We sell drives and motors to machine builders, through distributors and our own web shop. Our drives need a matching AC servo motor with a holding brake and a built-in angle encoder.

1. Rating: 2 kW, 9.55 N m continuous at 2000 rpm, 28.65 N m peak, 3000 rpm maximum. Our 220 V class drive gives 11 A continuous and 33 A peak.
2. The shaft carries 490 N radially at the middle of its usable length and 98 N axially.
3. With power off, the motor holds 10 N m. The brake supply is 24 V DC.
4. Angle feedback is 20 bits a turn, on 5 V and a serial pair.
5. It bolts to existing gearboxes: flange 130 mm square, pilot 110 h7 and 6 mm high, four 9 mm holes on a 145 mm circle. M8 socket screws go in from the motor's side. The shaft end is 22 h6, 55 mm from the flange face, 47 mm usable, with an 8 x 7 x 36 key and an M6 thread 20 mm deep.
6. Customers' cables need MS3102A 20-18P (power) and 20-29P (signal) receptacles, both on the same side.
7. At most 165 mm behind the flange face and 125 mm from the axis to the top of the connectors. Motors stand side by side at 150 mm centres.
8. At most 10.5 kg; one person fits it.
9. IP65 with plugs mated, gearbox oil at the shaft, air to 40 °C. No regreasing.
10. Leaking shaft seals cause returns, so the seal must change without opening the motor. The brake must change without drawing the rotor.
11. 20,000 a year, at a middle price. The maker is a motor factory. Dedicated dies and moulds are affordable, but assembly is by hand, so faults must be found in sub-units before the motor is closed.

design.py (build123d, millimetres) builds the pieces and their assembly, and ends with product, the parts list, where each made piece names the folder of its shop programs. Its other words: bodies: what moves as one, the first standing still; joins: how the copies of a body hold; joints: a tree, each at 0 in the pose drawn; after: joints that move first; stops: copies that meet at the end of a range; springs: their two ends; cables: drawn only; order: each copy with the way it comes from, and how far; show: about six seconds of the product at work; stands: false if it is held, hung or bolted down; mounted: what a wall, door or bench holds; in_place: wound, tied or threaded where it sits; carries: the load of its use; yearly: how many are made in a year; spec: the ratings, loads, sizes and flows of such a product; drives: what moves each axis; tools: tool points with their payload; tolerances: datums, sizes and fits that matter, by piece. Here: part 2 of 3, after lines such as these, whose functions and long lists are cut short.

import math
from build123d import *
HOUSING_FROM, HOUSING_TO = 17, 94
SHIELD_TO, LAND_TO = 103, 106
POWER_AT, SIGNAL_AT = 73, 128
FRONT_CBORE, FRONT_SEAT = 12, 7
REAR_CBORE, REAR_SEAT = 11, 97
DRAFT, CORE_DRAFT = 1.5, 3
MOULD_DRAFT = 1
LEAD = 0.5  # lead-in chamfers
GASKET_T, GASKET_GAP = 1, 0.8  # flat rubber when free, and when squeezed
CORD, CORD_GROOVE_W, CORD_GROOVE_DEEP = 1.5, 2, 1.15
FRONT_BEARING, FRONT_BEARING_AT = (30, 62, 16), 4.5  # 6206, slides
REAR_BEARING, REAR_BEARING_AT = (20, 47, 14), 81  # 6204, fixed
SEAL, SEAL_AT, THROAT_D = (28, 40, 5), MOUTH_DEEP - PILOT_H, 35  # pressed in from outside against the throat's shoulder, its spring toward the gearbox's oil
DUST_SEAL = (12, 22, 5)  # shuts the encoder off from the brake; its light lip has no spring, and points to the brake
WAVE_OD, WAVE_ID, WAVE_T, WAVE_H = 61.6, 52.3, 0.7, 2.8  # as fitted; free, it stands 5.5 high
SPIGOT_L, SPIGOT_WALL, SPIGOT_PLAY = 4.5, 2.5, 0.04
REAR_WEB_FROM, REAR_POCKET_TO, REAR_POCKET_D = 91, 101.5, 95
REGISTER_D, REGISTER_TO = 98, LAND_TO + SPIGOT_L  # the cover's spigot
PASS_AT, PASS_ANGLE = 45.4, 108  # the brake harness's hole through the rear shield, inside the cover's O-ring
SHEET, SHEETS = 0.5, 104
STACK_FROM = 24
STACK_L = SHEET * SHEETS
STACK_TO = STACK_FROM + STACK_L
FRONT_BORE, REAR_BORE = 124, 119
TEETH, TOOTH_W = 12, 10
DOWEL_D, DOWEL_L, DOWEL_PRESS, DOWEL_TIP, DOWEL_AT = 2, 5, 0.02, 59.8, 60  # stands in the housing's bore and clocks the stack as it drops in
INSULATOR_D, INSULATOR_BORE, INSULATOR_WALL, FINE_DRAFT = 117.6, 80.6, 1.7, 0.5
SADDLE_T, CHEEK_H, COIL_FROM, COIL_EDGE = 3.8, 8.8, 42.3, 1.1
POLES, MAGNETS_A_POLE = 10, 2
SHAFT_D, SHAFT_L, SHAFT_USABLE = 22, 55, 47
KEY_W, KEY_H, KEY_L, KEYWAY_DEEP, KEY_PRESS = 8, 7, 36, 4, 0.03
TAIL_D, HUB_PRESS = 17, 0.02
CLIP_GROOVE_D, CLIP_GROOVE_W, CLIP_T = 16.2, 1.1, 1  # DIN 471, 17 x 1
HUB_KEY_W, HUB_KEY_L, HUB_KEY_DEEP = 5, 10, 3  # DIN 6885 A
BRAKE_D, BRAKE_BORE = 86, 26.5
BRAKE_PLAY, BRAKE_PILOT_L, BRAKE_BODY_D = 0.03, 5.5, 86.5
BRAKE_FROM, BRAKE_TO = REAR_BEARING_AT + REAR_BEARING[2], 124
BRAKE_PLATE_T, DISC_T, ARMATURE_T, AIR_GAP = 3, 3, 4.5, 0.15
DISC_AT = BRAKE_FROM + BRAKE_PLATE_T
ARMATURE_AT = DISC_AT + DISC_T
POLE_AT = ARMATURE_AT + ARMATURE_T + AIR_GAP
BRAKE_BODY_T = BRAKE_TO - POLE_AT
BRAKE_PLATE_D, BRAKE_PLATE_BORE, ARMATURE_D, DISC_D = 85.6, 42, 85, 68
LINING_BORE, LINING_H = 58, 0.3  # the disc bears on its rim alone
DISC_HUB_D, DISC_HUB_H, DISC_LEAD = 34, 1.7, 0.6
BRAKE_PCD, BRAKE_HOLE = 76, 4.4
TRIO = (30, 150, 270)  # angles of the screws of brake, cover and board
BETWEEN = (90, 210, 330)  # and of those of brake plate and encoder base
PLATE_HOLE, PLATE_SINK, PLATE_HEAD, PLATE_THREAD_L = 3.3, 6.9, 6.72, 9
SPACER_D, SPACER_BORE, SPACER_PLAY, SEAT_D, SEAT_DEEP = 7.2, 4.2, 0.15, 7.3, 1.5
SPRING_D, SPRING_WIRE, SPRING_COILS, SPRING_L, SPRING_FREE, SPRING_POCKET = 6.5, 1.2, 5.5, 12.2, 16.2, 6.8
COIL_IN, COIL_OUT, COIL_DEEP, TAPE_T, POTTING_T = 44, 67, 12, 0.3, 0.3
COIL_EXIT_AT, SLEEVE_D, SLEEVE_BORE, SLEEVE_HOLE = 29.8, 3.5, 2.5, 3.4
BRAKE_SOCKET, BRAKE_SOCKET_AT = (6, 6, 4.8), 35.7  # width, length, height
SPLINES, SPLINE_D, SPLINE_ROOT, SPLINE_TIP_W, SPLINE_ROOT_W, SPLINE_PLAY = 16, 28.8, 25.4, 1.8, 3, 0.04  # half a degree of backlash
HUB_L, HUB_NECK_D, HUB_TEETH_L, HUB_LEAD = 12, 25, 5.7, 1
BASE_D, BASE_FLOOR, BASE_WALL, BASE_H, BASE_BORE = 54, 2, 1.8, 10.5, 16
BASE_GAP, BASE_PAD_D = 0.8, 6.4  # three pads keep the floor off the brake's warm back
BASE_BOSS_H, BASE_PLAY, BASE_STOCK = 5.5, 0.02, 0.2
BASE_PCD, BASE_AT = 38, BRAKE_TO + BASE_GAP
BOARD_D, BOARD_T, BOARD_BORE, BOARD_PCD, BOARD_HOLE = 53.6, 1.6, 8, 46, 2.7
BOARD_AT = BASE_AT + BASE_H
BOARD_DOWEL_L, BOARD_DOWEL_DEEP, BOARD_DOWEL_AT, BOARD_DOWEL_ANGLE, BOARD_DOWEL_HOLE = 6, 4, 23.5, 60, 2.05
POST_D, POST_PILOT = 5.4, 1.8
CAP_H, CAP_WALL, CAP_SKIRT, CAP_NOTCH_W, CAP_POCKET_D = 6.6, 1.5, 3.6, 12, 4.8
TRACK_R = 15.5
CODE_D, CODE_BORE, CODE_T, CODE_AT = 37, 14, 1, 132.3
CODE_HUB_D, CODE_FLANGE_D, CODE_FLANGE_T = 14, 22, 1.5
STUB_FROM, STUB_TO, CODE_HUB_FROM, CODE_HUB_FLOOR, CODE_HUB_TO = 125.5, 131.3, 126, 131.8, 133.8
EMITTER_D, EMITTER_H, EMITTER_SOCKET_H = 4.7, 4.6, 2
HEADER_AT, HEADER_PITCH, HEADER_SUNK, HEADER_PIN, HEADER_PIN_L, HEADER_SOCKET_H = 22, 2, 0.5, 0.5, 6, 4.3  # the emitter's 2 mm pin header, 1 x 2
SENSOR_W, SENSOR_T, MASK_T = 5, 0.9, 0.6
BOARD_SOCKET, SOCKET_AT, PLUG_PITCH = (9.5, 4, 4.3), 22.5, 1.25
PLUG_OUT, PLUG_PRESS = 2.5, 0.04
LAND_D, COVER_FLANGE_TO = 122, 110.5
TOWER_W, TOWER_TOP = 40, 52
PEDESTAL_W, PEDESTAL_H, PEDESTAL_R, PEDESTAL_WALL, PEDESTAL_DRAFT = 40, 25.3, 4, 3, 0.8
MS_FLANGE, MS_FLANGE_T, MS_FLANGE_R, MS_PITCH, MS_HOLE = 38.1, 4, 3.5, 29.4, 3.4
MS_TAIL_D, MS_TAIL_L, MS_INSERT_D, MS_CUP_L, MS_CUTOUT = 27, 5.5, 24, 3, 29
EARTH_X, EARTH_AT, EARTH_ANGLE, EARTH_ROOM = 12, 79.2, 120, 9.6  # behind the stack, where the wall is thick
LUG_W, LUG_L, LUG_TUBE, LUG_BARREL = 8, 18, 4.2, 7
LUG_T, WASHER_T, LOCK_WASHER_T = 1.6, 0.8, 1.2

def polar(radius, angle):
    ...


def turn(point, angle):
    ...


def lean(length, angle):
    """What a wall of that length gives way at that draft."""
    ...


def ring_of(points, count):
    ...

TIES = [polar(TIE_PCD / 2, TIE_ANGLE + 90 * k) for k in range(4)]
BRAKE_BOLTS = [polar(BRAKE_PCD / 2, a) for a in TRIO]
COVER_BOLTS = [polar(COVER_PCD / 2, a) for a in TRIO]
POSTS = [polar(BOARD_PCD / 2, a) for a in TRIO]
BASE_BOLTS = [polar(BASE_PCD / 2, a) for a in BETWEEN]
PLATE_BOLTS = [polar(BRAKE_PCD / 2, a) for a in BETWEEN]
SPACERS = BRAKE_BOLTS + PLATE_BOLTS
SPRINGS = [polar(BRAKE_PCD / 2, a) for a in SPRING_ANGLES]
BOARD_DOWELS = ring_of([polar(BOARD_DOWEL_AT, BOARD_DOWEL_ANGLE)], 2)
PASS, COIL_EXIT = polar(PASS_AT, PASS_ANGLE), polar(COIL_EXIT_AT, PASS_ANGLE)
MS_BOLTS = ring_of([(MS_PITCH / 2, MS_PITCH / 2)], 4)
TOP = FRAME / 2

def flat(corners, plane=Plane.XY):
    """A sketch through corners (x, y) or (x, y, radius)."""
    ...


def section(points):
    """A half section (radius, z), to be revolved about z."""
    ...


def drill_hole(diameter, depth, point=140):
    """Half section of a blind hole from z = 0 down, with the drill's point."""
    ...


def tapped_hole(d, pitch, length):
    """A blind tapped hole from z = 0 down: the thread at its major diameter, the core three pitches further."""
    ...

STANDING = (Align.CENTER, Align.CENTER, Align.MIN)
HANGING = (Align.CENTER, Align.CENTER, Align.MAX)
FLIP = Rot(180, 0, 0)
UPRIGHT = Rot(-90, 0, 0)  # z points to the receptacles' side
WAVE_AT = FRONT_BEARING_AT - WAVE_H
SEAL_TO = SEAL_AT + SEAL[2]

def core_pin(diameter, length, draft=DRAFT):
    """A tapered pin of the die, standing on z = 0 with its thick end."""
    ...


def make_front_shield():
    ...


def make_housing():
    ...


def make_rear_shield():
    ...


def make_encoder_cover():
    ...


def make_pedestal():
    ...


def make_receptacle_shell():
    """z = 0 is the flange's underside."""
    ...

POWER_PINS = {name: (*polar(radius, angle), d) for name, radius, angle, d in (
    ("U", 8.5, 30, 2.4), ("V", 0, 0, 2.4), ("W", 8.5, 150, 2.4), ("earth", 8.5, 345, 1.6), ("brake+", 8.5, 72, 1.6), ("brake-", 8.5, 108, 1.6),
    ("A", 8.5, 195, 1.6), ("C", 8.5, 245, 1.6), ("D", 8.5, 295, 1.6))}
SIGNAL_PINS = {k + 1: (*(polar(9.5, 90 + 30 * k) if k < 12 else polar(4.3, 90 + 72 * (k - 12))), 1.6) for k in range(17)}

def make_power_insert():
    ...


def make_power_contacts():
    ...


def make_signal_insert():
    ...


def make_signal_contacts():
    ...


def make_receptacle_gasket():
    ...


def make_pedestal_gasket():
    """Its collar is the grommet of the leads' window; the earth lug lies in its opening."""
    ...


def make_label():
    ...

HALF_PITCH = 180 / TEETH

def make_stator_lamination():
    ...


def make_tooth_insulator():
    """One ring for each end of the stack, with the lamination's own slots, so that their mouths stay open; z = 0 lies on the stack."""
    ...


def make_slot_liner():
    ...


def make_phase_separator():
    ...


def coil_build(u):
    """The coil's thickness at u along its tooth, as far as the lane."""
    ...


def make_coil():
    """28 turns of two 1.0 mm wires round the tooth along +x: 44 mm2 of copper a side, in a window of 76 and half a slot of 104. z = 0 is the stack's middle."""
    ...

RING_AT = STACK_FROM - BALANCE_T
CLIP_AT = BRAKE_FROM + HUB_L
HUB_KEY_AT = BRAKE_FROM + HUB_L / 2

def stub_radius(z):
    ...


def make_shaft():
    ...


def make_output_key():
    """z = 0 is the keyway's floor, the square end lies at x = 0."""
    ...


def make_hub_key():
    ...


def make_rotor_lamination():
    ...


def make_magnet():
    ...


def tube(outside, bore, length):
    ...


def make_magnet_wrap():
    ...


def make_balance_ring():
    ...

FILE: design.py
def bearing_ring(size, outer):
    """A sealed deep-groove bearing: the inner ring, or the outer one with its balls and seals."""
    bore, outside, width = size
    pitch, ball = (bore + outside) / 4, 0.15 * (outside - bore)
    land_in, land_out = pitch - 0.6 * ball, pitch + 0.8 * ball
    with BuildPart() as ring:
        if outer:
            revolve(section([(land_out, 0), (outside / 2, 0, 0.8), (outside / 2, width, 0.8), (land_out, width), (land_out, width - 0.4), (land_in + 0.2, width - 0.4), (land_in + 0.2, width - 1.4),
                             (land_out, width - 1.4), (land_out, 1.4), (land_in + 0.2, 1.4), (land_in + 0.2, 0.4), (land_out, 0.4)]), Axis.Z)
            with Locations((0, 0, width / 2)):
                Torus(pitch, ball)  # the row of balls
        else:
            revolve(section([(bore / 2, 0, 0.8), (land_in, 0), (land_in, width), (bore / 2, width, 0.8)]), Axis.Z)
            with Locations((0, 0, width / 2)):
                Torus(pitch, ball + 0.03, mode=Mode.SUBTRACT)
    return ring.part


def lip_seal(size, lip):
    """Its closed back lies on z = 0. The lip is given in widths, and is drawn free, 0.2 into the shaft."""
    r, room, w = size[0] / 2, (size[1] - size[0]) / 2, size[2]
    case = [(0.93, 0), (1, 0.1), (1, 0.9), (0.93, 1), (0.76, 1), (0.72, 0.95), (0.72, 0.28)]
    with BuildPart() as seal:
        revolve(section([*[(r + a * room, b * w) for a, b in case], *[(r + a * w, b * w) for a, b in [*lip, (-0.04, 0.72), (0.205, 0.28), (0.3, 0.1), (0.42, 0)]]]), Axis.Z)
    return seal.part


def make_oil_seal():
    with BuildPart() as seal:
        add(lip_seal(SEAL, [(0.3, 0.28), (0.25, 0.42), (0.3, 0.56), (0.3, 0.76), (0.36, 0.8), (0.36, 0.88), (0.3, 0.95), (0.23, 0.95)]))
        with Locations((0, 0, 0.66 * SEAL[2])):
            Torus(SEAL[0] / 2 + 0.34 * SEAL[2], 0.07 * SEAL[2])  # garter spring
    return seal.part


def make_dust_seal():
    return lip_seal(DUST_SEAL, [(0.36, 0.28), (0.08, 0.82)])


def make_wave_washer():
    wave = (WAVE_H - WAVE_T) / 2
    rims = [Edge.make_spline([(*polar(d / 2, a), wave + polar(wave, 3 * a)[0]) for a in range(0, 360, 10)], periodic=True) for d in (WAVE_ID, WAVE_OD)]
    with BuildPart() as washer:
        extrude(Face.make_surface_from_curves(*rims), amount=WAVE_T, dir=(0, 0, 1))
    return washer.part


def o_ring(bore):
    """Stretched onto its groove, and squeezed between that and the bore."""
    with BuildPart() as ring:
        Torus((bore - CORD_GROOVE_DEEP) / 2, CORD / 2)
    return ring.part


def make_circlip():
    inner, lug, band, gap, ear = CLIP_GROOVE_D / 2, 3.8, 2.3, 3.3, 3.4
    across = (gap + ear) / 2
    with BuildPart() as clip:
        with BuildSketch():
            with Locations((0, 0.2 * band)):
                Circle(inner + 0.8 * band)
            with Locations((-across, -0.6 * inner), (across, -0.6 * inner)):
                Rectangle(ear, inner + lug, align=(Align.CENTER, Align.MAX))
            Circle(inner + lug, mode=Mode.INTERSECT)
            Circle(inner, mode=Mode.SUBTRACT)
            Rectangle(gap, inner + 2 * lug, align=(Align.CENTER, Align.MAX), mode=Mode.SUBTRACT)
            with Locations((-across, -inner - 1.5), (across, -inner - 1.5)):
                Circle(1.7 / 2, mode=Mode.SUBTRACT)  # for the pliers
        extrude(amount=CLIP_T)
    return clip.part


# ---------------------------------------------------------------- brake

def spline_corners(play=0):
    tooth = [(SPLINE_ROOT / 2 + play, -SPLINE_ROOT_W / 2 - play), (SPLINE_D / 2 + play, -SPLINE_TIP_W / 2 - play),
             (SPLINE_D / 2 + play, SPLINE_TIP_W / 2 + play), (SPLINE_ROOT / 2 + play, SPLINE_ROOT_W / 2 + play)]
    return [(*p, 0.3) for p in ring_of(tooth, SPLINES)]


def hub_bore(stock=0):
    with BuildSketch() as bore:
        Circle(TAIL_D / 2 - stock)
        with Locations((0, TAIL_D / 2)):
            RectangleRounded(HUB_KEY_W + 0.03, 2 * (HUB_KEY_W - HUB_KEY_DEEP + 0.3), 0.25)
    return bore.sketch


HUB_NECK = [(HUB_NECK_D / 2 - LEAD, HUB_L), (HUB_NECK_D / 2, HUB_L - LEAD), (HUB_NECK_D / 2, HUB_TEETH_L), (SPLINE_D / 2 + 0.1, HUB_TEETH_L - HUB_LEAD)]
HUB_MOUTH = [(TAIL_D / 2 + LEAD, 0), (TAIL_D / 2, LEAD)]


def make_brake_hub():
    """Its teeth end in a cone that leads the disc on; the neck passes through the armature and just into the magnet."""
    with BuildPart() as hub:
        extrude(flat(spline_corners()), HUB_L)
        extrude(hub_bore(), HUB_L, mode=Mode.SUBTRACT)
        revolve(section([*HUB_NECK, (SPLINE_D, HUB_NECK[-1][1]), (SPLINE_D, HUB_L)]), Axis.Z, mode=Mode.SUBTRACT)
        revolve(section([(0, 0), *HUB_MOUTH, (0, LEAD)]), Axis.Z, mode=Mode.SUBTRACT)
    return hub.part


def friction_blank(stock=0):
    """As moulded, its two faces carry stock, and its bore is plain."""
    rim = [(LINING_BORE / 2 - LINING_H - stock, LINING_H), (LINING_BORE / 2, -stock), (DISC_D / 2, -stock)]
    bore = SPLINE_ROOT / 2 - 0.2
    hub = [(bore, DISC_LEAD - DISC_HUB_H), (SPLINE_D / 2 + 0.3, -DISC_HUB_H), (DISC_HUB_D / 2, -DISC_HUB_H), (DISC_HUB_D / 2 + LEAD, LINING_H)]
    with BuildPart() as blank:
        revolve(section([*hub, *rim, *[(r, DISC_T - z) for r, z in reversed(rim)], (bore - lean(DISC_T, DRAFT), DISC_T - LINING_H)]), Axis.Z)
    return blank.part


def make_friction_disc():
    with BuildPart() as disc:
        add(friction_blank())
        extrude(flat(spline_corners(SPLINE_PLAY)), DISC_T, both=True, mode=Mode.SUBTRACT)
    return disc.part


def notched_plate(outside, bore, notch, angles, thickness):
    with BuildPart() as plate:
        with BuildSketch():
            Circle(outside / 2)
            Circle(bore / 2, mode=Mode.SUBTRACT)
            with PolarLocations(BRAKE_PCD / 2 + 5, len(angles), angles[0]):
                SlotCenterToCenter(10, notch, mode=Mode.SUBTRACT)
        extrude(amount=thickness)
    return plate.part


def make_brake_plate():
    """Three countersunk screws shut the brake as a unit, which is gauged and tested before it goes on the motor."""
    with BuildPart() as plate:
        add(notched_plate(BRAKE_PLATE_D, BRAKE_PLATE_BORE, BRAKE_HOLE, TRIO, BRAKE_PLATE_T))
        with Locations(*[Pos(*p) * FLIP for p in PLATE_BOLTS]):
            CounterSinkHole(PLATE_HOLE / 2, PLATE_SINK / 2, BRAKE_PLATE_T, 90)
    return plate.part


def make_armature():
    return notched_plate(ARMATURE_D, BRAKE_BORE, SPACER_D + SPACER_PLAY, TRIO + BETWEEN, ARMATURE_T)


SPACER_L = POLE_AT + SEAT_DEEP - DISC_AT


def make_brake_spacer(stock=0):
    """Each pressed chamfer ends in a small land; as sintered, its ends carry stock."""
    r, land, edge = SPACER_D / 2, 0.15, 0.25
    end = [(SPACER_BORE / 2, -stock), (r - land - edge - stock, -stock), (r - land, edge), (r, edge)]
    with BuildPart() as spacer:
        revolve(section([*end, *[(a, SPACER_L - z) for a, z in reversed(end)]]), Axis.Z)
    return spacer.part


def make_brake_spring():
    return tube(SPRING_D, SPRING_D - 2 * SPRING_WIRE, SPRING_L)


BASE_THREAD_L = 6.5
BRAKE_PILOT_R = (BRAKE_D - BRAKE_PLAY) / 2
BRAKE_PILOT = [(BRAKE_PILOT_R - LEAD, 0), (BRAKE_PILOT_R, LEAD), (BRAKE_PILOT_R, BRAKE_PILOT_L), (BRAKE_BODY_D / 2, BRAKE_PILOT_L + LEAD)]


def make_brake_body():
    """z = 0 is the pole face."""
    r = BRAKE_BODY_D / 2
    with BuildPart() as body:
        revolve(section([(BRAKE_BORE / 2, 0), (COIL_IN / 2, 0), (COIL_IN / 2, COIL_DEEP), (COIL_OUT / 2, COIL_DEEP), (COIL_OUT / 2, 0), *BRAKE_PILOT,
                         (r, BRAKE_BODY_T), (BRAKE_BORE / 2 + LEAD, BRAKE_BODY_T), (BRAKE_BORE / 2, BRAKE_BODY_T - LEAD)]), Axis.Z)
        with Locations(*SPRINGS):
            Cylinder(SPRING_POCKET / 2, SPRING_L - AIR_GAP, align=STANDING, mode=Mode.SUBTRACT)
        with Locations(*SPACERS):
            Cylinder(SEAT_D / 2, SEAT_DEEP, align=STANDING, mode=Mode.SUBTRACT)
        with Locations(*BRAKE_BOLTS):
            Hole(BRAKE_HOLE / 2)
        with Locations(*[Pos(*p, SEAT_DEEP) * FLIP for p in PLATE_BOLTS]):
            add(tapped_hole(3, 0.5, PLATE_THREAD_L), mode=Mode.SUBTRACT)
        with Locations(*[(*p, BRAKE_BODY_T) for p in BASE_BOLTS]):
            add(tapped_hole(3, 0.5, BASE_THREAD_L), mode=Mode.SUBTRACT)
        with Locations(COIL_EXIT):
            Hole(SLEEVE_HOLE / 2)
    return body.part


WRAPPED_D, WRAPPED_AT = COIL_OUT - 2 * POTTING_T, 2 * POTTING_T
WRAPPED_L = COIL_DEEP - WRAPPED_AT


def make_brake_coil():
    """860 turns of 0.33 mm wire in layers, 30 ohm. Hot, and at 21.6 V, it pulls 900 N across the new gap; whether it lifts the springs across the worn gap is to be tested."""
    return tube(WRAPPED_D - 2 * TAPE_T, COIL_IN + 2 * TAPE_T, WRAPPED_L - 2 * TAPE_T)


def make_coil_wrap():
    """Tape all round the brake's coil, which it also centres on the inner pole."""
    with BuildPart() as wrap:
        add(tube(WRAPPED_D, COIL_IN, WRAPPED_L))
        with Locations((0, 0, TAPE_T)):
            add(make_brake_coil(), mode=Mode.SUBTRACT)
        with Locations((*COIL_EXIT, WRAPPED_L)):
            Hole(SLEEVE_BORE / 2, TAPE_T)  # where the leads come out
    return wrap.part


def make_brake_potting():
    """z = 0 is the pole face."""
    with BuildPart() as potting:
        revolve(section([(COIL_IN / 2, POTTING_T), (COIL_OUT / 2, POTTING_T), (COIL_OUT / 2, COIL_DEEP), (WRAPPED_D / 2, COIL_DEEP), (WRAPPED_D / 2, WRAPPED_AT), (COIL_IN / 2, WRAPPED_AT)]), Axis.Z)
    return potting.part


def make_lead_sleeve():
    return tube(SLEEVE_D, SLEEVE_BORE, BRAKE_BODY_T - COIL_DEEP)


def make_harness_sleeve():
    return tube(SLEEVE_D, SLEEVE_BORE, REGISTER_TO - REAR_WEB_FROM)


def socket_housing(size):
    """It opens toward +y."""
    width, length, height = size
    with BuildPart() as socket:
        Box(width, length, height, align=STANDING)
        with Locations((0, LEAD, LEAD)):
            Box(width - 2, length, height - 1, align=STANDING, mode=Mode.SUBTRACT)
    return socket.part


def plug_housing(size):
    """As it sits in the socket of that size."""
    width, length, height = size
    with BuildPart() as plug:
        with Locations((0, (LEAD + PLUG_OUT) / 2, LEAD)):
            Box(width - 2 + PLUG_PRESS, length - LEAD + PLUG_OUT, height - 1, align=STANDING)
        with Locations((0, length / 2 + 1.3, height - LEAD)):
            Box(width / 2 - 0.75, 2.4, 1, align=STANDING)  # latch, which also keys it
    return plug.part


def make_brake_socket():
    return socket_housing(BRAKE_SOCKET)


def make_brake_plug():
    return plug_housing(BRAKE_SOCKET)


# ---------------------------------------------------------------- encoder

BASE_PILOT_R, DUST_SEAT_R, DUST_SEAL_TO = (BRAKE_BORE - BASE_PLAY) / 2, DUST_SEAL[1] / 2, DUST_SEAL[2] - BASE_BOSS_H
BASE_PILOT = [(BASE_PILOT_R - LEAD, -BASE_BOSS_H), (BASE_PILOT_R, LEAD - BASE_BOSS_H), (BASE_PILOT_R, -BASE_GAP), (BASE_D / 2, -BASE_GAP)]
DUST_SEAT = [(DUST_SEAT_R + 0.2, -BASE_BOSS_H), (DUST_SEAT_R, LEAD - BASE_BOSS_H), (DUST_SEAT_R, DUST_SEAL_TO), (BASE_BORE / 2, DUST_SEAL_TO)]


def encoder_base_moulding():
    """z = 0 is the floor's underside."""
    with BuildPart() as base:
        with BuildSketch():
            Circle(BASE_D / 2)
        extrude(amount=BASE_H, taper=MOULD_DRAFT)
        with BuildSketch(Plane.XY.offset(BASE_H)) as room:
            Circle(BASE_D / 2 - BASE_WALL)
            with PolarLocations(BOARD_PCD / 2 + 2, len(TRIO), TRIO[0]):
                SlotCenterToCenter(4, POST_D, mode=Mode.SUBTRACT)
            with PolarLocations(BOARD_DOWEL_AT + 2, len(BOARD_DOWELS), BOARD_DOWEL_ANGLE):
                SlotCenterToCenter(4, 2 * DOWEL_D, mode=Mode.SUBTRACT)
            fillet([v for v in room.vertices() if math.hypot(v.X, v.Y) > BASE_D / 2 - BASE_WALL - 0.01 and v.Y], 0.8)
        extrude(amount=BASE_FLOOR - BASE_H, taper=MOULD_DRAFT, mode=Mode.SUBTRACT)
        fillet(base.faces().filter_by(Plane.XY).sort_by(Axis.Z)[1].edges(), 0.5)
        # underneath, the pads and the boss that holds the seal in the brake's bore
        pilot, seat, give = BASE_PILOT_R + BASE_STOCK, DUST_SEAT_R - BASE_STOCK, lean(BASE_BOSS_H, MOULD_DRAFT)
        revolve(section([(0, 0), (pilot + give, 0), (pilot, -BASE_BOSS_H), (seat, -BASE_BOSS_H), (seat - give, DUST_SEAL_TO - BASE_STOCK), (0, DUST_SEAL_TO - BASE_STOCK)]), Axis.Z)
        with Locations(*[Pos(*p) * FLIP for p in BASE_BOLTS]):
            add(core_pin(BASE_PAD_D, BASE_GAP + BASE_STOCK, CORE_DRAFT))
        # the seats of the emitter and of its header
        with Locations((TRACK_R, 0, BASE_FLOOR)):
            add(tube(EMITTER_D + 2.6, EMITTER_D + 0.1, EMITTER_SOCKET_H))
        with Locations((HEADER_AT, 0, BASE_FLOOR)):
            Box(HEADER_PITCH + 0.1, 2 * HEADER_PITCH + 0.1, HEADER_SUNK, align=HANGING, mode=Mode.SUBTRACT)
        Hole(BASE_BORE / 2)
        with Locations(*[(*p, BASE_FLOOR) for p in BASE_BOLTS]):
            Hole(3.2 / 2, BASE_FLOOR + BASE_GAP + BASE_STOCK)
        with BuildSketch(Plane.XY.offset(BASE_H)):
            with Locations(*POSTS):
                Circle(POST_PILOT / 2 + 0.05)
        extrude(amount=BASE_FLOOR - BASE_H, taper=FINE_DRAFT, mode=Mode.SUBTRACT)
    return base.part


def make_encoder_base():
    """Pilot, pads and seal seat are turned in one holding, and the board's dowel holes are reamed from the pilot."""
    with BuildPart() as base:
        add(encoder_base_moulding())
        revolve(section([*BASE_PILOT, (BASE_D / 2, -BASE_BOSS_H)]), Axis.Z, mode=Mode.SUBTRACT)
        revolve(section([(0, -BASE_BOSS_H), *DUST_SEAT, (0, DUST_SEAL_TO)]), Axis.Z, mode=Mode.SUBTRACT)
        with Locations(*[(*p, BASE_H) for p in BOARD_DOWELS]):
            add(revolve(drill_hole(DOWEL_D - DOWEL_PRESS, BOARD_DOWEL_DEEP + 1, point=118), Axis.Z, mode=Mode.PRIVATE), mode=Mode.SUBTRACT)
    return base.part


# The nose leaves the disc room to be centred: it is trued to 3 microns under a microscope, with the hub on a master cone, before its glue sets
CODE_HUB = [(CODE_HUB_D / 2 - LEAD, CODE_HUB_FROM), (CODE_HUB_D / 2, CODE_HUB_FROM + LEAD), (CODE_HUB_D / 2, CODE_AT - CODE_FLANGE_T), (CODE_FLANGE_D / 2, CODE_AT - CODE_FLANGE_T),
            (CODE_FLANGE_D / 2, CODE_AT), (CODE_BORE / 2 - 0.05, CODE_AT), (CODE_BORE / 2 - 0.05, CODE_HUB_TO - 0.3), (CODE_BORE / 2 - 0.35, CODE_HUB_TO)]
CODE_HUB_BORE = [(stub_radius(CODE_HUB_FROM) + 0.3, CODE_HUB_FROM), *[(stub_radius(z), z) for z in (CODE_HUB_FROM + 0.3, CODE_HUB_FLOOR)], (MS_HOLE / 2, CODE_HUB_FLOOR)]


def make_encoder_hub():
    with BuildPart() as hub:
        revolve(section([*CODE_HUB, (MS_HOLE / 2, CODE_HUB_TO), *reversed(CODE_HUB_BORE)]), Axis.Z)
    return hub.part


def make_code_disc():
    return tube(CODE_D, CODE_BORE, CODE_T)


def make_emitter():
    r = EMITTER_D / 2
    with BuildPart() as emitter:
        revolve(section([(0, 0), (r, 0), (r, EMITTER_H - 0.8), (r - 0.4, EMITTER_H - 0.8), (r - 0.8, EMITTER_H, 1.2), (0, EMITTER_H)]), Axis.Z)
    return emitter.part


HEADER_PINS = [(0, side * HEADER_PITCH / 2) for side in (-1, 1)]


def make_emitter_header():
    with BuildPart() as header:
        Box(HEADER_PITCH, 2 * HEADER_PITCH, HEADER_PITCH, align=STANDING)
        with Locations(*[(*p, HEADER_PITCH) for p in HEADER_PINS]):
            Box(HEADER_PIN, HEADER_PIN, HEADER_PIN_L, align=STANDING)
    return header.part


def make_emitter_socket():
    """It hangs under the board, and finds the header as the board goes down its dowels."""
    with BuildPart() as socket:
        Box(HEADER_PITCH, 2 * HEADER_PITCH, HEADER_SOCKET_H, align=HANGING)
        with Locations(*[(*p, -LEAD) for p in HEADER_PINS]):
            Box(HEADER_PIN, 1.5 * HEADER_PIN, HEADER_SOCKET_H, align=HANGING, mode=Mode.SUBTRACT)
    return socket.part


def make_sensor():
    with BuildPart() as sensor:
        Box(SENSOR_W, SENSOR_W, SENSOR_T, align=HANGING)
    return sensor.part


def make_mask():
    """It is bonded on the chip in a jig that holds the board by its dowel holes."""
    with BuildPart() as mask:
        Box(SENSOR_W - 1, SENSOR_W - 1, MASK_T, align=HANGING)
    return mask.part


def make_encoder_board():
    with BuildPart() as board:
        with BuildSketch():
            Circle(BOARD_D / 2)
            Circle(BOARD_BORE / 2, mode=Mode.SUBTRACT)
            with Locations(*POSTS):
                Circle(BOARD_HOLE / 2, mode=Mode.SUBTRACT)
            with Locations(*BOARD_DOWELS):
                Circle(BOARD_DOWEL_HOLE / 2, mode=Mode.SUBTRACT)
        extrude(amount=BOARD_T)
    return board.part


def make_board_socket():
    return socket_housing(BOARD_SOCKET)


def make_encoder_plug():
    return plug_housing(BOARD_SOCKET)


CAP_MOUTH = BASE_D / 2 + 0.15


def cap_notch():
    """The plug's way through the cap's wall."""
    with BuildPart() as notch:
        with BuildSketch(Plane.XY.offset(-CAP_SKIRT)):
            with Locations((0, CAP_MOUTH)):
                Rectangle(CAP_NOTCH_W, 8)
        extrude(amount=CAP_SKIRT + CAP_H - CAP_WALL, taper=CORE_DRAFT)
    return notch.part


def cap_pockets():
    """They sink the screws' heads."""
    with BuildPart() as pockets:
        with Locations(*[(*p, CAP_WALL) for p in POSTS]):
            Cone(CAP_POCKET_D / 2, CAP_POCKET_D / 2 + lean(CAP_H - CAP_WALL, MOULD_DRAFT), CAP_H - CAP_WALL, align=STANDING)
    return pockets.part


def make_encoder_cap():
    """z = 0 lies on the board. The board shuts the base, and the cap's middle tube shuts the board's bore, so that the optics have a closed room."""
    with BuildPart() as cap:
        with BuildSketch(Plane.XY.offset(-CAP_SKIRT)):
            Circle(CAP_MOUTH + CAP_WALL)
        extrude(amount=CAP_SKIRT + CAP_H, taper=MOULD_DRAFT)
        fillet(cap.edges().sort_by(Axis.Z)[-1], CAP_WALL)
        with BuildSketch(Plane.XY.offset(-CAP_SKIRT)):
            Circle(CAP_MOUTH)
        extrude(amount=CAP_SKIRT + CAP_H - CAP_WALL, taper=MOULD_DRAFT, mode=Mode.SUBTRACT)
        with BuildSketch(Plane.XY.offset(CAP_H - CAP_WALL)):
            with PolarLocations(BOARD_PCD / 2 + 2, len(TRIO), TRIO[0]):
                SlotCenterToCenter(4, CAP_POCKET_D + 2 * CAP_WALL - 0.4)
            Circle(CAP_MOUTH + LEAD, mode=Mode.INTERSECT)
            Circle(BOARD_BORE / 2 + CAP_WALL)
            Circle(BOARD_BORE / 2, mode=Mode.SUBTRACT)
        extrude(amount=CAP_WALL - CAP_H, taper=MOULD_DRAFT)
        add(cap_pockets(), mode=Mode.SUBTRACT)
        with Locations(*POSTS):
            Hole(BOARD_HOLE / 2 - 0.1)
        add(cap_notch(), mode=Mode.SUBTRACT)
    return cap.part


# ---------------------------------------------------------------- fasteners and terminals

def shank(d, length):
    return [(d / 2, 0), (d / 2, 0.12 * d - length), (0.38 * d, -length), (0, -length)]


def cap_screw(d, length):
    """ISO 4762."""
    head, key = {3: (5.5, 2.5), 4: (7, 3), 6: (10, 5)}[d]
    with BuildPart() as screw:
        revolve(section([(0, d), (head / 2 - d / 10, d), (head / 2, 0.9 * d), (head / 2, 0), *shank(d, length)]), Axis.Z)
        with BuildSketch(Plane.XY.offset(d)):
            RegularPolygon(key / 2, 6, major_radius=False)
        extrude(amount=-0.55 * d, mode=Mode.SUBTRACT)
    return screw.part


def pan_screw(d, length, pointed=False):
    """ISO 7045, or ISO 7049 if pointed."""
    head, high = {2.2: (4.2, 1.8), 3: (5.6, 2.4), 4: (8, 3.1)}[d]
    stem = [(d / 2, 0), (d / 2, 0.8 * d - length), (0.1 * d, -length), (0, -length)] if pointed else shank(d, length)
    with BuildPart() as screw:
        revolve(section([(0, high), (head / 2, high, 0.55 * high), (head / 2, 0), *stem]), Axis.Z)
        with Locations((0, 0, high)):
            Box(0.55 * head, 0.13 * head, 0.6 * high, align=HANGING, mode=Mode.SUBTRACT)
            Box(0.13 * head, 0.55 * head, 0.6 * high, align=HANGING, mode=Mode.SUBTRACT)
    return screw.part


def make_plate_screw():
    """ISO 10642, M3 x 20."""
    with BuildPart() as screw:
        revolve(section([(0, 0), (PLATE_HEAD / 2, 0), (3 / 2, (3 - PLATE_HEAD) / 2), *shank(3, 20)[1:]]), Axis.Z)
        with BuildSketch():
            RegularPolygon(2 / 2, 6, major_radius=False)
        extrude(amount=-1.1, mode=Mode.SUBTRACT)
    return screw.part


def dowel(length):
    """ISO 2338."""
    with BuildPart() as pin:
        Cylinder(DOWEL_D / 2, length, align=STANDING)
        chamfer(pin.edges().filter_by(GeomType.CIRCLE), DOWEL_D / 10)
    return pin.part


def make_earth_washer():
    """ISO 7089, M4."""
    return tube(9, 4.3, WASHER_T)


def make_lock_washer():
    """DIN 7980, M4, pressed flat."""
    with BuildPart() as washer:
        add(tube(7, 7 - 2 * LOCK_WASHER_T, LOCK_WASHER_T))
        with Locations(Pos(3.5, 0, LOCK_WASHER_T / 2) * Rot(30, 0, 0)):
            Box(3.5, 0.3, 4 * LOCK_WASHER_T, mode=Mode.SUBTRACT)
    return washer.part


def make_earth_lug():
    end = LUG_L - LUG_W / 2
    with BuildPart() as lug:
        with BuildSketch():
            Circle(LUG_W / 2)
            Rectangle(LUG_W / 2 + 0.1, LUG_W, align=(Align.MIN, Align.CENTER))
            Circle(4.3 / 2, mode=Mode.SUBTRACT)
        extrude(amount=LUG_T)
        with BuildSketch(Plane.YZ.offset(LUG_W / 2)):
            with Locations((0, LUG_T / 2)):
                RectangleRounded(LUG_W, LUG_T, 0.2 * LUG_T)
        with BuildSketch(Plane.YZ.offset(end - LUG_BARREL)):
            with Locations((0, LUG_TUBE / 2)):
                RectangleRounded(LUG_TUBE, LUG_TUBE, LUG_TUBE / 2 - 0.02)
        loft()
        with Locations(Pos(end, 0, LUG_TUBE / 2) * Rot(0, 90, 0)):
            add(Pos(0, 0, -LUG_BARREL) * tube(LUG_TUBE, 2.6, LUG_BARREL))
    return lug.part


SPLICE_D, SPLICE_L = 4, 10


def make_star_splice():
    with BuildPart() as splice:
        Cylinder(SPLICE_D / 2, SPLICE_L)
        chamfer(splice.edges().filter_by(GeomType.CIRCLE), 0.4)
    return splice.part



MOTOR = Location(Plane(origin=(0, 0, TOP), x_dir=(-1, 0, 0), z_dir=(0, 1, 0)))
REARWARD, FORWARD, UP = [0, 1, 0], [0, -1, 0], [0, 0, 1]
POWER_SEAT = TOP + PEDESTAL_H + GASKET_GAP
SIGNAL_SEAT = TOWER_TOP + GASKET_GAP
SQUEEZE = (GASKET_T - GASKET_GAP) / 2
BOARD_TOP = BOARD_AT + BOARD_T
STACK_MIDDLE = STACK_FROM + STACK_L / 2
SPLICE_R, SPLICE_ANGLE, SPLICE_AT = 52, 312, STACK_TO + 16.5

# Radius and height at which a coil's wire begins, on its end turns, and at which it ends, in the trough inside the insulator's wall
INNER_END, OUTER_END = (46.5, STACK_TO + SADDLE_T + coil_build(46.5) + 1), (55.9, STACK_TO + 8)


def at(x, y, z):
    """A point of the motor's frame in the room."""
    return [-x, z, TOP + y]


def along(x, y, z):
    return [-x, z, y]


def station(z, x=0, y=0, angle=0):
    return MOTOR * Pos(x, y, z) * Rot(0, 0, angle)


def on_top(y, z, x=0):
    return MOTOR * Pos(x, y, z) * UPRIGHT


def lead(d, finish, *points):
    return {"d": d, "finish": finish, "through": [["frame", at(*p), along(*way)] for p, way in points]}


def round_the_ring(radius, angle, z, sense=1):
    return (*polar(radius, angle), z), (*polar(sense, angle + 90), 0)


def on_coil(end, angle, sense=1):
    return round_the_ring(end[0], angle, end[1], sense)


def link(first, last, end, radius=None, lift=None):
    """A sleeved link over the rear end turns, from one coil to another; a long one keeps to a lane of its own."""
    sense = 1 if last > first else -1
    middle = [round_the_ring(radius, a, STACK_TO + lift, sense) for a in range(first + 20 * sense, last - 19 * sense, 20 * sense)]
    return lead(2, "yellow silicone", on_coil(end, first, sense), *middle, on_coil(end, last, sense))


def cup(pins, name, seat, z):
    x, y, _ = pins[name]
    return (x, seat - MS_TAIL_L - MS_CUP_L, z - y), (0, 1, 0)


# The power leads' way through the window, and their half turn of slack, by which the receptacle lifts out to be soldered: across, forward and up from the middle of the pedestal's foot
SLACK = {
    "U": [(-7.4, -17.6, -11.2), (-2.2, -14, -6.6), (-2.4, -10.2, 0.4), (-4, -5, 5), (-1, 2, 7.6), (4.2, 4.4, 10.8)],
    "V": [(0.8, -15.4, -11.6), (0.6, -13.8, -5.2), (-1.6, -14, 2.8), (-9.6, -12.4, 6.8), (-14.4, -6.4, 5.6), (-10.4, 2.4, 4.6), (-4.6, 3.8, 7.2)],
    "W": [(9.6, -16, -14.2), (4.2, -14.2, -8), (1.8, -13, 2.8), (-0.6, -9.8, 6.6), (-5.2, -3.4, 8.6), (-7.2, 1.2, 11.2)],
    "brake+": [(-11.8, -13.2, -19), (-6, -14.8, -8.8), (-3.4, -13, -4.4), (-5.8, -11.2, 2.6), (-10.2, -4, 5.8), (-9.8, 2.4, 7), (-5.6, 7, 9)],
    "brake-": [(-13.2, -12.4, -17.8), (-7.8, -14, -8.8), (-1.6, -10.8, -3.4), (-0.8, -9.6, 2.8), (-9.4, -7, 10.4), (-13.6, 0, 9), (-8.4, 7, 10)],
    "earth": [(-0.2, 10.8, 2.6), (-7.6, 10, 2.8), (-10.6, 2.4, 2.6), (-5.4, -4, 2.6), (4.2, -4, 5), (8, -2, 10.8)],
}


def to_power_cup(name, start):
    end = cup(POWER_PINS, name, POWER_SEAT, POWER_AT)
    spots = [Vector(start[0]), *[Vector(x, TOP + up, POWER_AT - forward) for x, forward, up in SLACK[name]], Vector(end[0])]
    chords = [(b - a) / (b - a).length ** 2 for a, b in zip(spots, spots[1:])]
    return [start, *[(tuple(p), tuple((a + b).normalized())) for p, a, b in zip(spots[1:], chords, chords[1:])], end]


def earth_lead():
    reach, (across, forward) = LUG_L - LUG_W / 2 - 1, polar(1, EARTH_ANGLE)
    return lead(PHASE_D, "green plastic", *to_power_cup("earth", ((EARTH_X + reach * across, TOP + LUG_TUBE / 2, EARTH_AT - reach * forward), (across, 0, -forward))))


def by_the_pass(radius, across, z, outward=0, rearward=0):
    """A point and a way in the plane of the brake's socket."""
    return (*turn((radius, across), PASS_ANGLE), z), (*polar(outward, PASS_ANGLE), rearward)


def coil_lead(side):
    """Out through the sleeve in the brake's back, and into the socket."""
    return lead(0.6, "blue plastic", *[by_the_pass(COIL_EXIT_AT, side * LEAD, z, rearward=1) for z in (POLE_AT + COIL_DEEP - TAPE_T, BRAKE_TO - LEAD)],
                by_the_pass(BRAKE_SOCKET_AT - BRAKE_SOCKET[1] / 2, side * LEAD, BRAKE_PLUG_MIDDLE, outward=1))


def brake_lead(name, side):
    """From the plug along the brake's rim, through the rear shield's sleeve, and up the window."""
    across, plug = side * SLEEVE_BORE / 4, BRAKE_SOCKET_AT + BRAKE_SOCKET[1] / 2 + PLUG_OUT
    bend = PASS_AT - plug
    arc = [by_the_pass(plug + s, across, BRAKE_PLUG_MIDDLE - bend + c, c, -s) for c, s in (polar(bend, a) for a in (0, 45, 90))]
    return lead(BRAKE_LEAD_D, "blue plastic", *arc, *to_power_cup(name, by_the_pass(PASS_AT, across, REAR_WEB_FROM, rearward=-1)))


def signal_lead(k, pin, colour):
    """It goes once round the encoder, so that the cover lifts off far enough to unplug it."""
    start, radius = BOARD_TOP + BOARD_SOCKET[2] / 2, LOOP_R + k * PLUG_PITCH
    loop = [round_the_ring(radius, 120 + 48 * i, start + (LOOP_AT - start) * i / 6) for i in range(7)]
    return lead(0.9, colour + " plastic", (((k - 2) * PLUG_PITCH, SOCKET_AT + BOARD_SOCKET[1] / 2 + PLUG_OUT, start), (0, 1, 0)), *loop, cup(SIGNAL_PINS, pin, SIGNAL_SEAT, SIGNAL_AT))


def star_lead(angle, sense, offset, *between):
    end = SPLICE_ANGLE - sense * math.degrees(SPLICE_L / 2 / SPLICE_R)
    return lead(2, "black silicone", on_coil(INNER_END, angle, sense), *between, round_the_ring(SPLICE_R + offset, end, SPLICE_AT, sense))


PHASE_D, BRAKE_LEAD_D = 1.7, 1
LOOP_R, LOOP_AT = 33.5, 131
BRAKE_PLUG_MIDDLE, LAMP_LEADS_AT = BRAKE_TO + BRAKE_SOCKET[2] / 2, BASE_AT + BASE_FLOOR + 2.8

# Supply rails, all from the drive's cabinet:
#   U, V, W: 220 V class PWM, 11 A rated, 33 A peak; size 12 contacts, AWG 16 ETFE leads to the star-connected coils; the drive holds the fuses and the overload trip
#   earth: its own contact, AWG 16 doubled into a lug on the housing
#   brake: 24 V DC, 0.8 A, from the drive's brake relay with varistor; two size 16 contacts, and an AWG 24 harness to a keyed plug on the brake's back. A stop cuts the phases and this rail, and the springs clamp
#   encoder: 5 V DC, 0.1 A, with ground, RS-485 pair and screen, from the signal receptacle to the board's keyed plug; the board makes 3.3 V and feeds the emitter 14 mA through its header
CABLES = [
    lead(PHASE_D, "red plastic", on_coil(INNER_END, 180, -1), round_the_ring(48.4, 170, STACK_TO + 11.4, -1), *to_power_cup("U", round_the_ring(49.2, 144, STACK_TO + 18, -1))),
    lead(PHASE_D, "white plastic", *to_power_cup("V", ((0, *INNER_END), (0, 1, 0.3)))),
    lead(PHASE_D, "black plastic", *to_power_cup("W", on_coil(INNER_END, 60))),
    # All coils are wound alike. Each phase runs in through one coil and back through its neighbour, then through the opposite pair: U 180, 150, 330, 360; V 90, 120, 300, 270; W 60, 30, 210, 240
    *[link(first, last, OUTER_END) for first, last in ((30, 60), (90, 120), (150, 180), (210, 240), (270, 300), (330, 360))],
    link(30, -150, INNER_END, 44.5, 11), link(120, 300, INNER_END, 46.7, 12.8), link(150, 330, INNER_END, 52.5, 12.5),
    star_lead(240, 1, 1, round_the_ring(49.7, 256, STACK_TO + 11.8), round_the_ring(52, 282, SPLICE_AT)), star_lead(270, 1, -1, round_the_ring(49.3, 286, STACK_TO + 11.5)), star_lead(360, -1, -1),
    earth_lead(),
    *[brake_lead(name, side) for name, side in (("brake+", -1), ("brake-", 1))],
    *[signal_lead(k, pin, colour) for k, (pin, colour) in enumerate(((14, "red"), (15, "black"), (16, "blue"), (17, "white"), (10, "grey")))],
    *[coil_lead(side) for side in (-1, 1)],
    *[lead(0.5, colour + " plastic", *[((x, y, LAMP_LEADS_AT), (1, 0, 0)) for x in (TRACK_R + EMITTER_D / 2 - 0.2, HEADER_AT - HEADER_PIN / 2)]) for colour, (_, y) in zip(("black", "red"), HEADER_PINS)],
]


def copies(name, count, first=1):
    return [f"{name}-{k}" for k in range(first, first + count)]


def put(names, way=REARWARD, travel=30):
    return {"put": [names] if isinstance(names, str) else names, "from": way, "travel": travel}


def made(folder, material, finish, **more):
    return {"folder": folder, "material": material, "finish": finish, **more}


def bought(name, material, finish, grams):
    return {"bought": name, "material": material, "finish": finish, "grams": grams}


def band(radius, z, size):
    """The tolerance of a round face, on its size as drawn."""
    return {"at": [0, 0, z], "d": round(2 * radius, 3), "size": size}


PAINT = "#3c3c3e paint"
POWER_UNIT = "circular receptacle MS3102A 20-18P, 9 pins, 500 V, 23 A"
SIGNAL_UNIT = "circular receptacle MS3102A 20-29P, 17 pins"
STATOR_SHEETS, ROTOR_SHEETS = copies("Stator lamination", SHEETS), copies("Rotor lamination", SHEETS)
MAGNETS, COILS = copies("Magnet", POLES * MAGNETS_A_POLE), copies("Coil", TEETH)
SHAFT_LOAD_AT = at(0, 0, SHAFT_USABLE / 2 - SHAFT_L)

if __name__ == "__main__":
    stator_sheet, rotor_sheet, insulator, coil, separator, magnet = make_stator_lamination(), make_rotor_lamination(), make_tooth_insulator(), make_coil(), make_phase_separator(), make_magnet()
    balance_ring, spacer, spring, shell, gasket = make_balance_ring(), make_brake_spacer(), make_brake_spring(), make_receptacle_shell(), make_receptacle_gasket()
    front_screw, rear_screw, cover_screw, brake_screw = cap_screw(6, 20), cap_screw(6, 16), cap_screw(4, 12), cap_screw(4, 35)
    long_screw, short_screw, base_screw, board_screw = pan_screw(3, 35), pan_screw(3, 10), pan_screw(3, 8), pan_screw(2.2, 9.5, pointed=True)
    liner, plate_screw, board_dowel = make_slot_liner(), make_plate_screw(), dowel(BOARD_DOWEL_L)
    teeth = [k * 360 / TEETH for k in range(TEETH)]
    power, signal = on_top(POWER_SEAT, POWER_AT), on_top(SIGNAL_SEAT, SIGNAL_AT)
    lengthwise = Rot(0, 0, -90)
    brake_socket = station(BRAKE_TO, *polar(BRAKE_SOCKET_AT, PASS_ANGLE), PASS_ANGLE - 90)
    assembly = Compound(children=[
        MOTOR * make_front_shield(),  # Front shield-1
        MOTOR * make_housing(),  # Housing-1
        MOTOR * make_rear_shield(),  # Rear shield-1
        MOTOR * make_encoder_cover(),  # Encoder cover-1
        on_top(TOP, POWER_AT) * make_pedestal(),  # Pedestal-1
        on_top(TOP - SQUEEZE, POWER_AT) * make_pedestal_gasket(),  # Pedestal gasket-1
        *[seat * Pos(0, 0, SQUEEZE - GASKET_T) * gasket for seat in (power, signal)],  # Receptacle gasket
        power * shell,  # Power receptacle-1
        power * make_power_insert(),  # Power insert-1
        power * make_power_contacts(),  # Power contacts-1
        signal * shell,  # Signal receptacle-1
        signal * make_signal_insert(),  # Signal insert-1
        signal * make_signal_contacts(),  # Signal contacts-1
        MOTOR * Pos(-TOP, 0, (HOUSING_FROM + HOUSING_TO) / 2) * Rot(0, -90, 0) * make_label(),  # Rating label-1
        *[station(FRONT_SEAT, *p) * FLIP * front_screw for p in TIES],  # Front screw
        *[station(REAR_SEAT, *p) * rear_screw for p in TIES],  # Rear screw
        *[station(COVER_FLANGE_TO, *p) * cover_screw for p in COVER_BOLTS],  # Cover screw
        *[power * Pos(*p, MS_FLANGE_T) * long_screw for p in MS_BOLTS],  # Pedestal screw
        *[signal * Pos(*p, MS_FLANGE_T) * short_screw for p in MS_BOLTS],  # Receptacle screw
        on_top(TOP, EARTH_AT, EARTH_X) * Rot(0, 0, EARTH_ANGLE) * make_earth_lug(),  # Earth lug-1
        on_top(TOP + LUG_T, EARTH_AT, EARTH_X) * make_earth_washer(),  # Earth washer-1
        on_top(TOP + LUG_T + WASHER_T, EARTH_AT, EARTH_X) * make_lock_washer(),  # Lock washer-1
        on_top(TOP + LUG_T + WASHER_T + LOCK_WASHER_T, EARTH_AT, EARTH_X) * pan_screw(4, 8),  # Earth screw-1
        station(SEAL_TO) * FLIP * make_oil_seal(),  # Oil seal-1
        station(HOUSING_FROM + (SPIGOT_L - LEAD) / 2) * o_ring(FRONT_BORE),  # Front O-ring-1
        station(HOUSING_TO - (SPIGOT_L - LEAD) / 2) * o_ring(REAR_BORE),  # Rear O-ring-1
        station(LAND_TO + (SPIGOT_L - LEAD) / 2) * o_ring(REGISTER_D),  # Cover O-ring-1
        station(WAVE_AT) * make_wave_washer(),  # Wave washer-1
        station(FRONT_BEARING_AT) * bearing_ring(FRONT_BEARING, outer=True),  # Front bearing outer-1
        station(FRONT_BEARING_AT) * bearing_ring(FRONT_BEARING, outer=False),  # Front bearing inner-1
        station(REAR_BEARING_AT) * bearing_ring(REAR_BEARING, outer=True),  # Rear bearing outer-1
        station(REAR_BEARING_AT) * bearing_ring(REAR_BEARING, outer=False),  # Rear bearing inner-1
        *[station(STACK_FROM + k * SHEET) * stator_sheet for k in range(SHEETS)],  # Stator lamination
        on_top(DOWEL_TIP, DOWEL_AT) * dowel(DOWEL_L),  # Stator dowel-1
        *[station(z) * way * insulator for z, way in ((STACK_FROM, FLIP), (STACK_TO, Pos()))],  # Tooth insulator
        *[station(STACK_MIDDLE, angle=a + HALF_PITCH) * liner for a in teeth],  # Slot liner
        *[station(STACK_MIDDLE, angle=a) * coil for a in teeth],  # Coil
        *[station(STACK_MIDDLE, angle=a + HALF_PITCH) * separator for a in teeth],  # Phase separator
        station(SPLICE_AT, angle=SPLICE_ANGLE) * Pos(SPLICE_R, 0) * UPRIGHT * make_star_splice(),  # Star splice-1
        MOTOR * make_shaft(),  # Shaft-1
        on_top(SHAFT_D / 2 - KEYWAY_DEEP, -SHAFT_L) * lengthwise * make_output_key(),  # Output key-1
        *[station(STACK_FROM + k * SHEET) * rotor_sheet for k in range(SHEETS)],  # Rotor lamination
        *[station(STACK_FROM + row * STACK_L / MAGNETS_A_POLE, angle=k * 360 / POLES) * magnet for row in range(MAGNETS_A_POLE) for k in range(POLES)],  # Magnet
        station(STACK_FROM) * make_magnet_wrap(),  # Magnet wrap-1
        *[station(z) * balance_ring for z in (RING_AT, STACK_TO)],  # Balance ring
        on_top(TAIL_D / 2 - HUB_KEY_DEEP, HUB_KEY_AT) * lengthwise * make_hub_key(),  # Hub key-1
        station(BRAKE_FROM) * make_brake_hub(),  # Brake hub-1
        station(CLIP_AT) * make_circlip(),  # Circlip-1
        station(BRAKE_FROM) * make_brake_plate(),  # Brake plate-1
        station(DISC_AT) * make_friction_disc(),  # Friction disc-1
        station(ARMATURE_AT) * make_armature(),  # Armature-1
        *[station(DISC_AT, *p) * spacer for p in SPACERS],  # Brake spacer
        *[station(POLE_AT - AIR_GAP, *p) * spring for p in SPRINGS],  # Brake spring
        station(POLE_AT) * make_brake_body(),  # Brake body-1
        station(POLE_AT + WRAPPED_AT + TAPE_T) * make_brake_coil(),  # Brake coil-1
        station(POLE_AT + WRAPPED_AT) * make_coil_wrap(),  # Coil wrap-1
        station(POLE_AT) * make_brake_potting(),  # Brake potting-1
        station(POLE_AT + COIL_DEEP, *COIL_EXIT) * make_lead_sleeve(),  # Lead sleeve-1
        station(REAR_WEB_FROM, *PASS) * make_harness_sleeve(),  # Harness sleeve-1
        brake_socket * make_brake_socket(),  # Brake socket-1
        brake_socket * make_brake_plug(),  # Brake plug-1
        *[station(BRAKE_FROM + (PLATE_SINK - PLATE_HEAD) / 2, *p) * FLIP * plate_screw for p in PLATE_BOLTS],  # Plate screw
        *[station(BRAKE_TO, *p) * brake_screw for p in BRAKE_BOLTS],  # Brake screw
        station(BASE_AT) * make_encoder_base(),  # Encoder base-1
        station(BASE_AT + DUST_SEAL_TO) * FLIP * make_dust_seal(),  # Dust seal-1
        *[station(BASE_AT + BASE_FLOOR, *p) * base_screw for p in BASE_BOLTS],  # Base screw
        *[station(BOARD_AT - BOARD_DOWEL_DEEP, *p) * board_dowel for p in BOARD_DOWELS],  # Board dowel
        station(BASE_AT + BASE_FLOOR, TRACK_R) * make_emitter(),  # Emitter-1
        station(BASE_AT + BASE_FLOOR - HEADER_SUNK, HEADER_AT) * make_emitter_header(),  # Emitter header-1
        station(BOARD_AT, HEADER_AT) * make_emitter_socket(),  # Emitter socket-1
        MOTOR * make_encoder_hub(),  # Encoder hub-1
        station(CODE_AT) * make_code_disc(),  # Code disc-1
        station(CODE_HUB_TO) * cap_screw(3, 10),  # Hub screw-1
        station(BOARD_AT) * make_encoder_board(),  # Encoder board-1
        station(BOARD_AT, TRACK_R) * make_sensor(),  # Photodiode chip-1
        station(BOARD_AT - SENSOR_T, TRACK_R) * make_mask(),  # Grating mask-1
        station(BOARD_TOP, 0, SOCKET_AT) * make_board_socket(),  # Board socket-1
        station(BOARD_TOP, 0, SOCKET_AT) * make_encoder_plug(),  # Encoder plug-1
        station(BOARD_TOP) * make_encoder_cap(),  # Encoder cap-1
        *[station(BOARD_TOP + CAP_WALL, *p) * board_screw for p in POSTS],  # Board screw
    ])

product = {
    "name": "AC servo motor, 130 mm flange, 2 kW, with holding brake and 20-bit encoder",
    "yearly": 20000,
    "pieces": {
        "Front shield": made("front_shield", "aluminium A380", PAINT),
        "Housing": made("housing", "aluminium 6063-T6", PAINT),
        "Rear shield": made("rear_shield", "aluminium A380", PAINT),
        "Encoder cover": made("encoder_cover", "aluminium A380", PAINT),
        "Pedestal": made("pedestal", "aluminium A380", PAINT),
        "Pedestal gasket": made("pedestal_gasket", "rubber NBR", "black rubber"),
        "Rating label": made("rating_label", "PET", "silver plastic"),
        "Stator lamination": made("stator_lamination", "electrical steel M400-50A", "steel"),
        "Tooth insulator": made("tooth_insulator", "PBT-GF30 V0", "#e6dcc0 plastic"),
        "Slot liner": made("slot_liner", "PET", "white plastic"),  # class F laminate of aramid paper on polyester film
        "Phase separator": made("phase_separator", "PET", "white plastic"),  # the same laminate
        "Shaft": made("shaft", "steel C45", "bright steel"),
        "Rotor lamination": made("rotor_lamination", "electrical steel M400-50A", "steel"),
        "Balance ring": made("balance_ring", "brass C260", "brass"),
        "Brake hub": made("brake_hub", "sintered steel", "blackened steel"),
        "Brake plate": made("brake_plate", "steel C45", "steel"),
        "Friction disc": made("friction_disc", "bakelite", "#6b4a35 plastic"),  # resin-bonded holding-brake lining with a static friction of 0.35 or more
        "Armature": made("armature", "mild steel S235", "steel"),
        "Brake spacer": made("brake_spacer", "sintered steel", "steel"),
        "Brake spring": made("brake_spring", "spring steel", "steel"),
        "Brake body": made("brake_body", "sintered steel", "grey steel"),
        "Encoder base": made("encoder_base", "PPS-GF40", "black plastic"),
        "Encoder hub": made("encoder_hub", "aluminium 6061-T6", "aluminium"),
        "Encoder board": made("encoder_board", "FR4", "green"),
        "Encoder cap": made("encoder_cap", "PBT-GF30", "black plastic"),
        "Coil": bought("enamelled copper winding wire 1.0, class H, 28 turns of two in hand", "copper", "copper", 62.4),
        "Star splice": bought("sleeved crimp splice 6 mm2", "copper", "white plastic", 1),
        "Magnet": bought("neodymium motor magnet N42SH, loaf 20.5 x 4 x 26", "neodymium", "nickel", 14.2),
        "Magnet wrap": bought("glass-fibre banding tape with epoxy, 0.3", "glass fibre", "#cfc79c plastic", 7),
        "Brake coil": bought("enamelled copper winding wire 0.33, brake coil 24 V 19 W", "copper", "copper", 114),
        "Coil wrap": bought("glass-cloth insulating tape, class H, lapped to 0.3", "glass fibre", "white plastic", 3),
        "Brake potting": bought("epoxy potting resin", "resin", "blue plastic", 2),
        "Lead sleeve": bought("silicone grommet sleeve 2.5 x 3.5, 6 long", "silicone", "black rubber", 0.04),
        "Harness sleeve": bought("silicone grommet sleeve 2.5 x 3.5, 19.5 long", "silicone", "black rubber", 0.11),
        "Brake socket": bought("keyed wire-to-wire socket, 2 ways, 2 mm pitch, 2 A, rated to 125 C", "PA6-GF30", "white plastic", 0.15),
        "Brake plug": bought("keyed wire-to-wire plug, 2 ways, 2 mm pitch, 2 A, rated to 125 C", "PA6-GF30", "white plastic", 0.15),
        "Front bearing outer": bought("deep-groove ball bearing 6206-2RS, 30 x 62 x 16", "bearing steel 100Cr6", "steel", 145),
        "Front bearing inner": bought("deep-groove ball bearing 6206-2RS, 30 x 62 x 16", "bearing steel 100Cr6", "steel", 55),
        "Rear bearing outer": bought("deep-groove ball bearing 6204-2RS, 20 x 47 x 14", "bearing steel 100Cr6", "steel", 78),
        "Rear bearing inner": bought("deep-groove ball bearing 6204-2RS, 20 x 47 x 14", "bearing steel 100Cr6", "steel", 30),
        "Wave washer": bought("wave spring washer for bearing 6206, 61.6 x 52.3 x 0.7, 120 N", "spring steel", "bright steel", 4.6),
        "Oil seal": bought("rotary shaft seal 28 x 40 x 5, type A, fkm", "rubber FKM", "black rubber", 8),
        "Dust seal": bought("springless lip seal 12 x 22 x 5 for grease and dust, fkm", "rubber FKM", "black rubber", 3),
        "Front O-ring": {"bought": "ORING 121x1.5"},
        "Rear O-ring": {"bought": "ORING 116x1.5"},
        "Cover O-ring": {"bought": "ORING 95x1.5"},
        "Output key": bought("parallel key DIN6885 C 8 x 7 x 36, steel C45", "steel C45", "bright steel", 15.3),
        "Hub key": bought("parallel key DIN6885 A 5 x 5 x 10, steel C45", "steel C45", "bright steel", 1.7),
        "Circlip": bought("shaft circlip DIN 471 17 x 1, groove 16.2 x 1.1", "spring steel", "blackened spring steel", 0.8),
        "Power receptacle": bought(POWER_UNIT, "aluminium A380", PAINT, 23),
        "Power insert": bought(POWER_UNIT, "phenolic", "black plastic", 10),
        "Power contacts": bought(POWER_UNIT, "brass", "silver", 8),
        "Signal receptacle": bought(SIGNAL_UNIT, "aluminium A380", PAINT, 23),
        "Signal insert": bought(SIGNAL_UNIT, "phenolic", "black plastic", 10),
        "Signal contacts": bought(SIGNAL_UNIT, "brass", "silver", 11),
        "Receptacle gasket": bought("flange gasket for MS3102 shell size 20, neoprene 1.0", "rubber", "black rubber", 1),
        "Earth lug": bought("bare ring terminal 2.5 mm2, M4", "copper, tinned", "tin", 1.2),
        "Code disc": bought("glass code disc 37 x 14 x 1, 2048 lines with index and pole tracks", "glass", "clear", 2.3),
        "Grating mask": bought("glass grating mask 4 x 4 x 0.6", "glass", "clear", 0.03),
        "Emitter": bought("infrared LED 850 nm with collimating lens, 4.7 mm, 20 mA", "glass", "nickel", 0.3),
        "Emitter header": bought("pin header 1x2, 2 mm pitch, pins 6 long", "brass", "black plastic", 0.06),
        "Emitter socket": bought("pin header, female 1x2, 2 mm pitch, 4.3 mm high, rated to 125 C", "PA6-GF30", "black plastic", 0.06),
        "Photodiode chip": bought("phased photodiode array for encoders, optical QFN32 5 x 5, 3.3 V", "epoxy", "black plastic", 0.06),
        "Board socket": bought("latching wire-to-board socket, 5 ways, 1.25 mm pitch, 1 A, rated to 125 C", "PA6-GF30", "white plastic", 0.2),
        "Encoder plug": bought("latching wire-to-board plug, 5 ways, 1.25 mm pitch, 1 A, rated to 125 C", "PBT-GF30", "white plastic", 0.2),
        "Front screw": {"bought": "ISO4762 M6x20", "finish": "blackened steel"},
        "Rear screw": {"bought": "ISO4762 M6x16", "finish": "blackened steel"},
        "Cover screw": {"bought": "ISO4762 M4x12", "finish": "blackened steel"},
        "Brake screw": {"bought": "ISO4762 M4x35", "finish": "blackened steel"},
        "Plate screw": {"bought": "ISO10642 M3x20", "finish": "blackened steel"},
        "Hub screw": {"bought": "ISO4762 M3x10"},
        "Pedestal screw": {"bought": "ISO7045 M3x35", "finish": "blackened steel"},
        "Receptacle screw": {"bought": "ISO7045 M3x10", "finish": "blackened steel"},
        "Base screw": {"bought": "ISO7045 M3x8"},
        "Earth screw": {"bought": "ISO7045 M4x8"},
        "Earth washer": {"bought": "ISO7089 M4"},
        "Lock washer": bought("spring lock washer M4, DIN 7980, square section, 4.1 x 7 x 1.2", "zinc steel", "zinc steel", 0.19),
        "Stator dowel": {"bought": "ISO2338 2x5"},
        "Board dowel": {"bought": "ISO2338 2x6"},
        "Board screw": {"bought": "TAPPING 2.2x9.5"},
    },
    "bodies": {
        "frame": ["Front shield-1"],
        "rotor": ["Shaft-1", "Output key-1", *ROTOR_SHEETS, *MAGNETS, "Magnet wrap-1", *copies("Balance ring", 2), "Front bearing inner-1", "Rear bearing inner-1",
                  "Hub key-1", "Brake hub-1", "Circlip-1", "Encoder hub-1", "Code disc-1", "Hub screw-1",
                  "Friction disc-1"],  # it floats along its spline when the brake opens
        "armature": ["Armature-1"],
    },
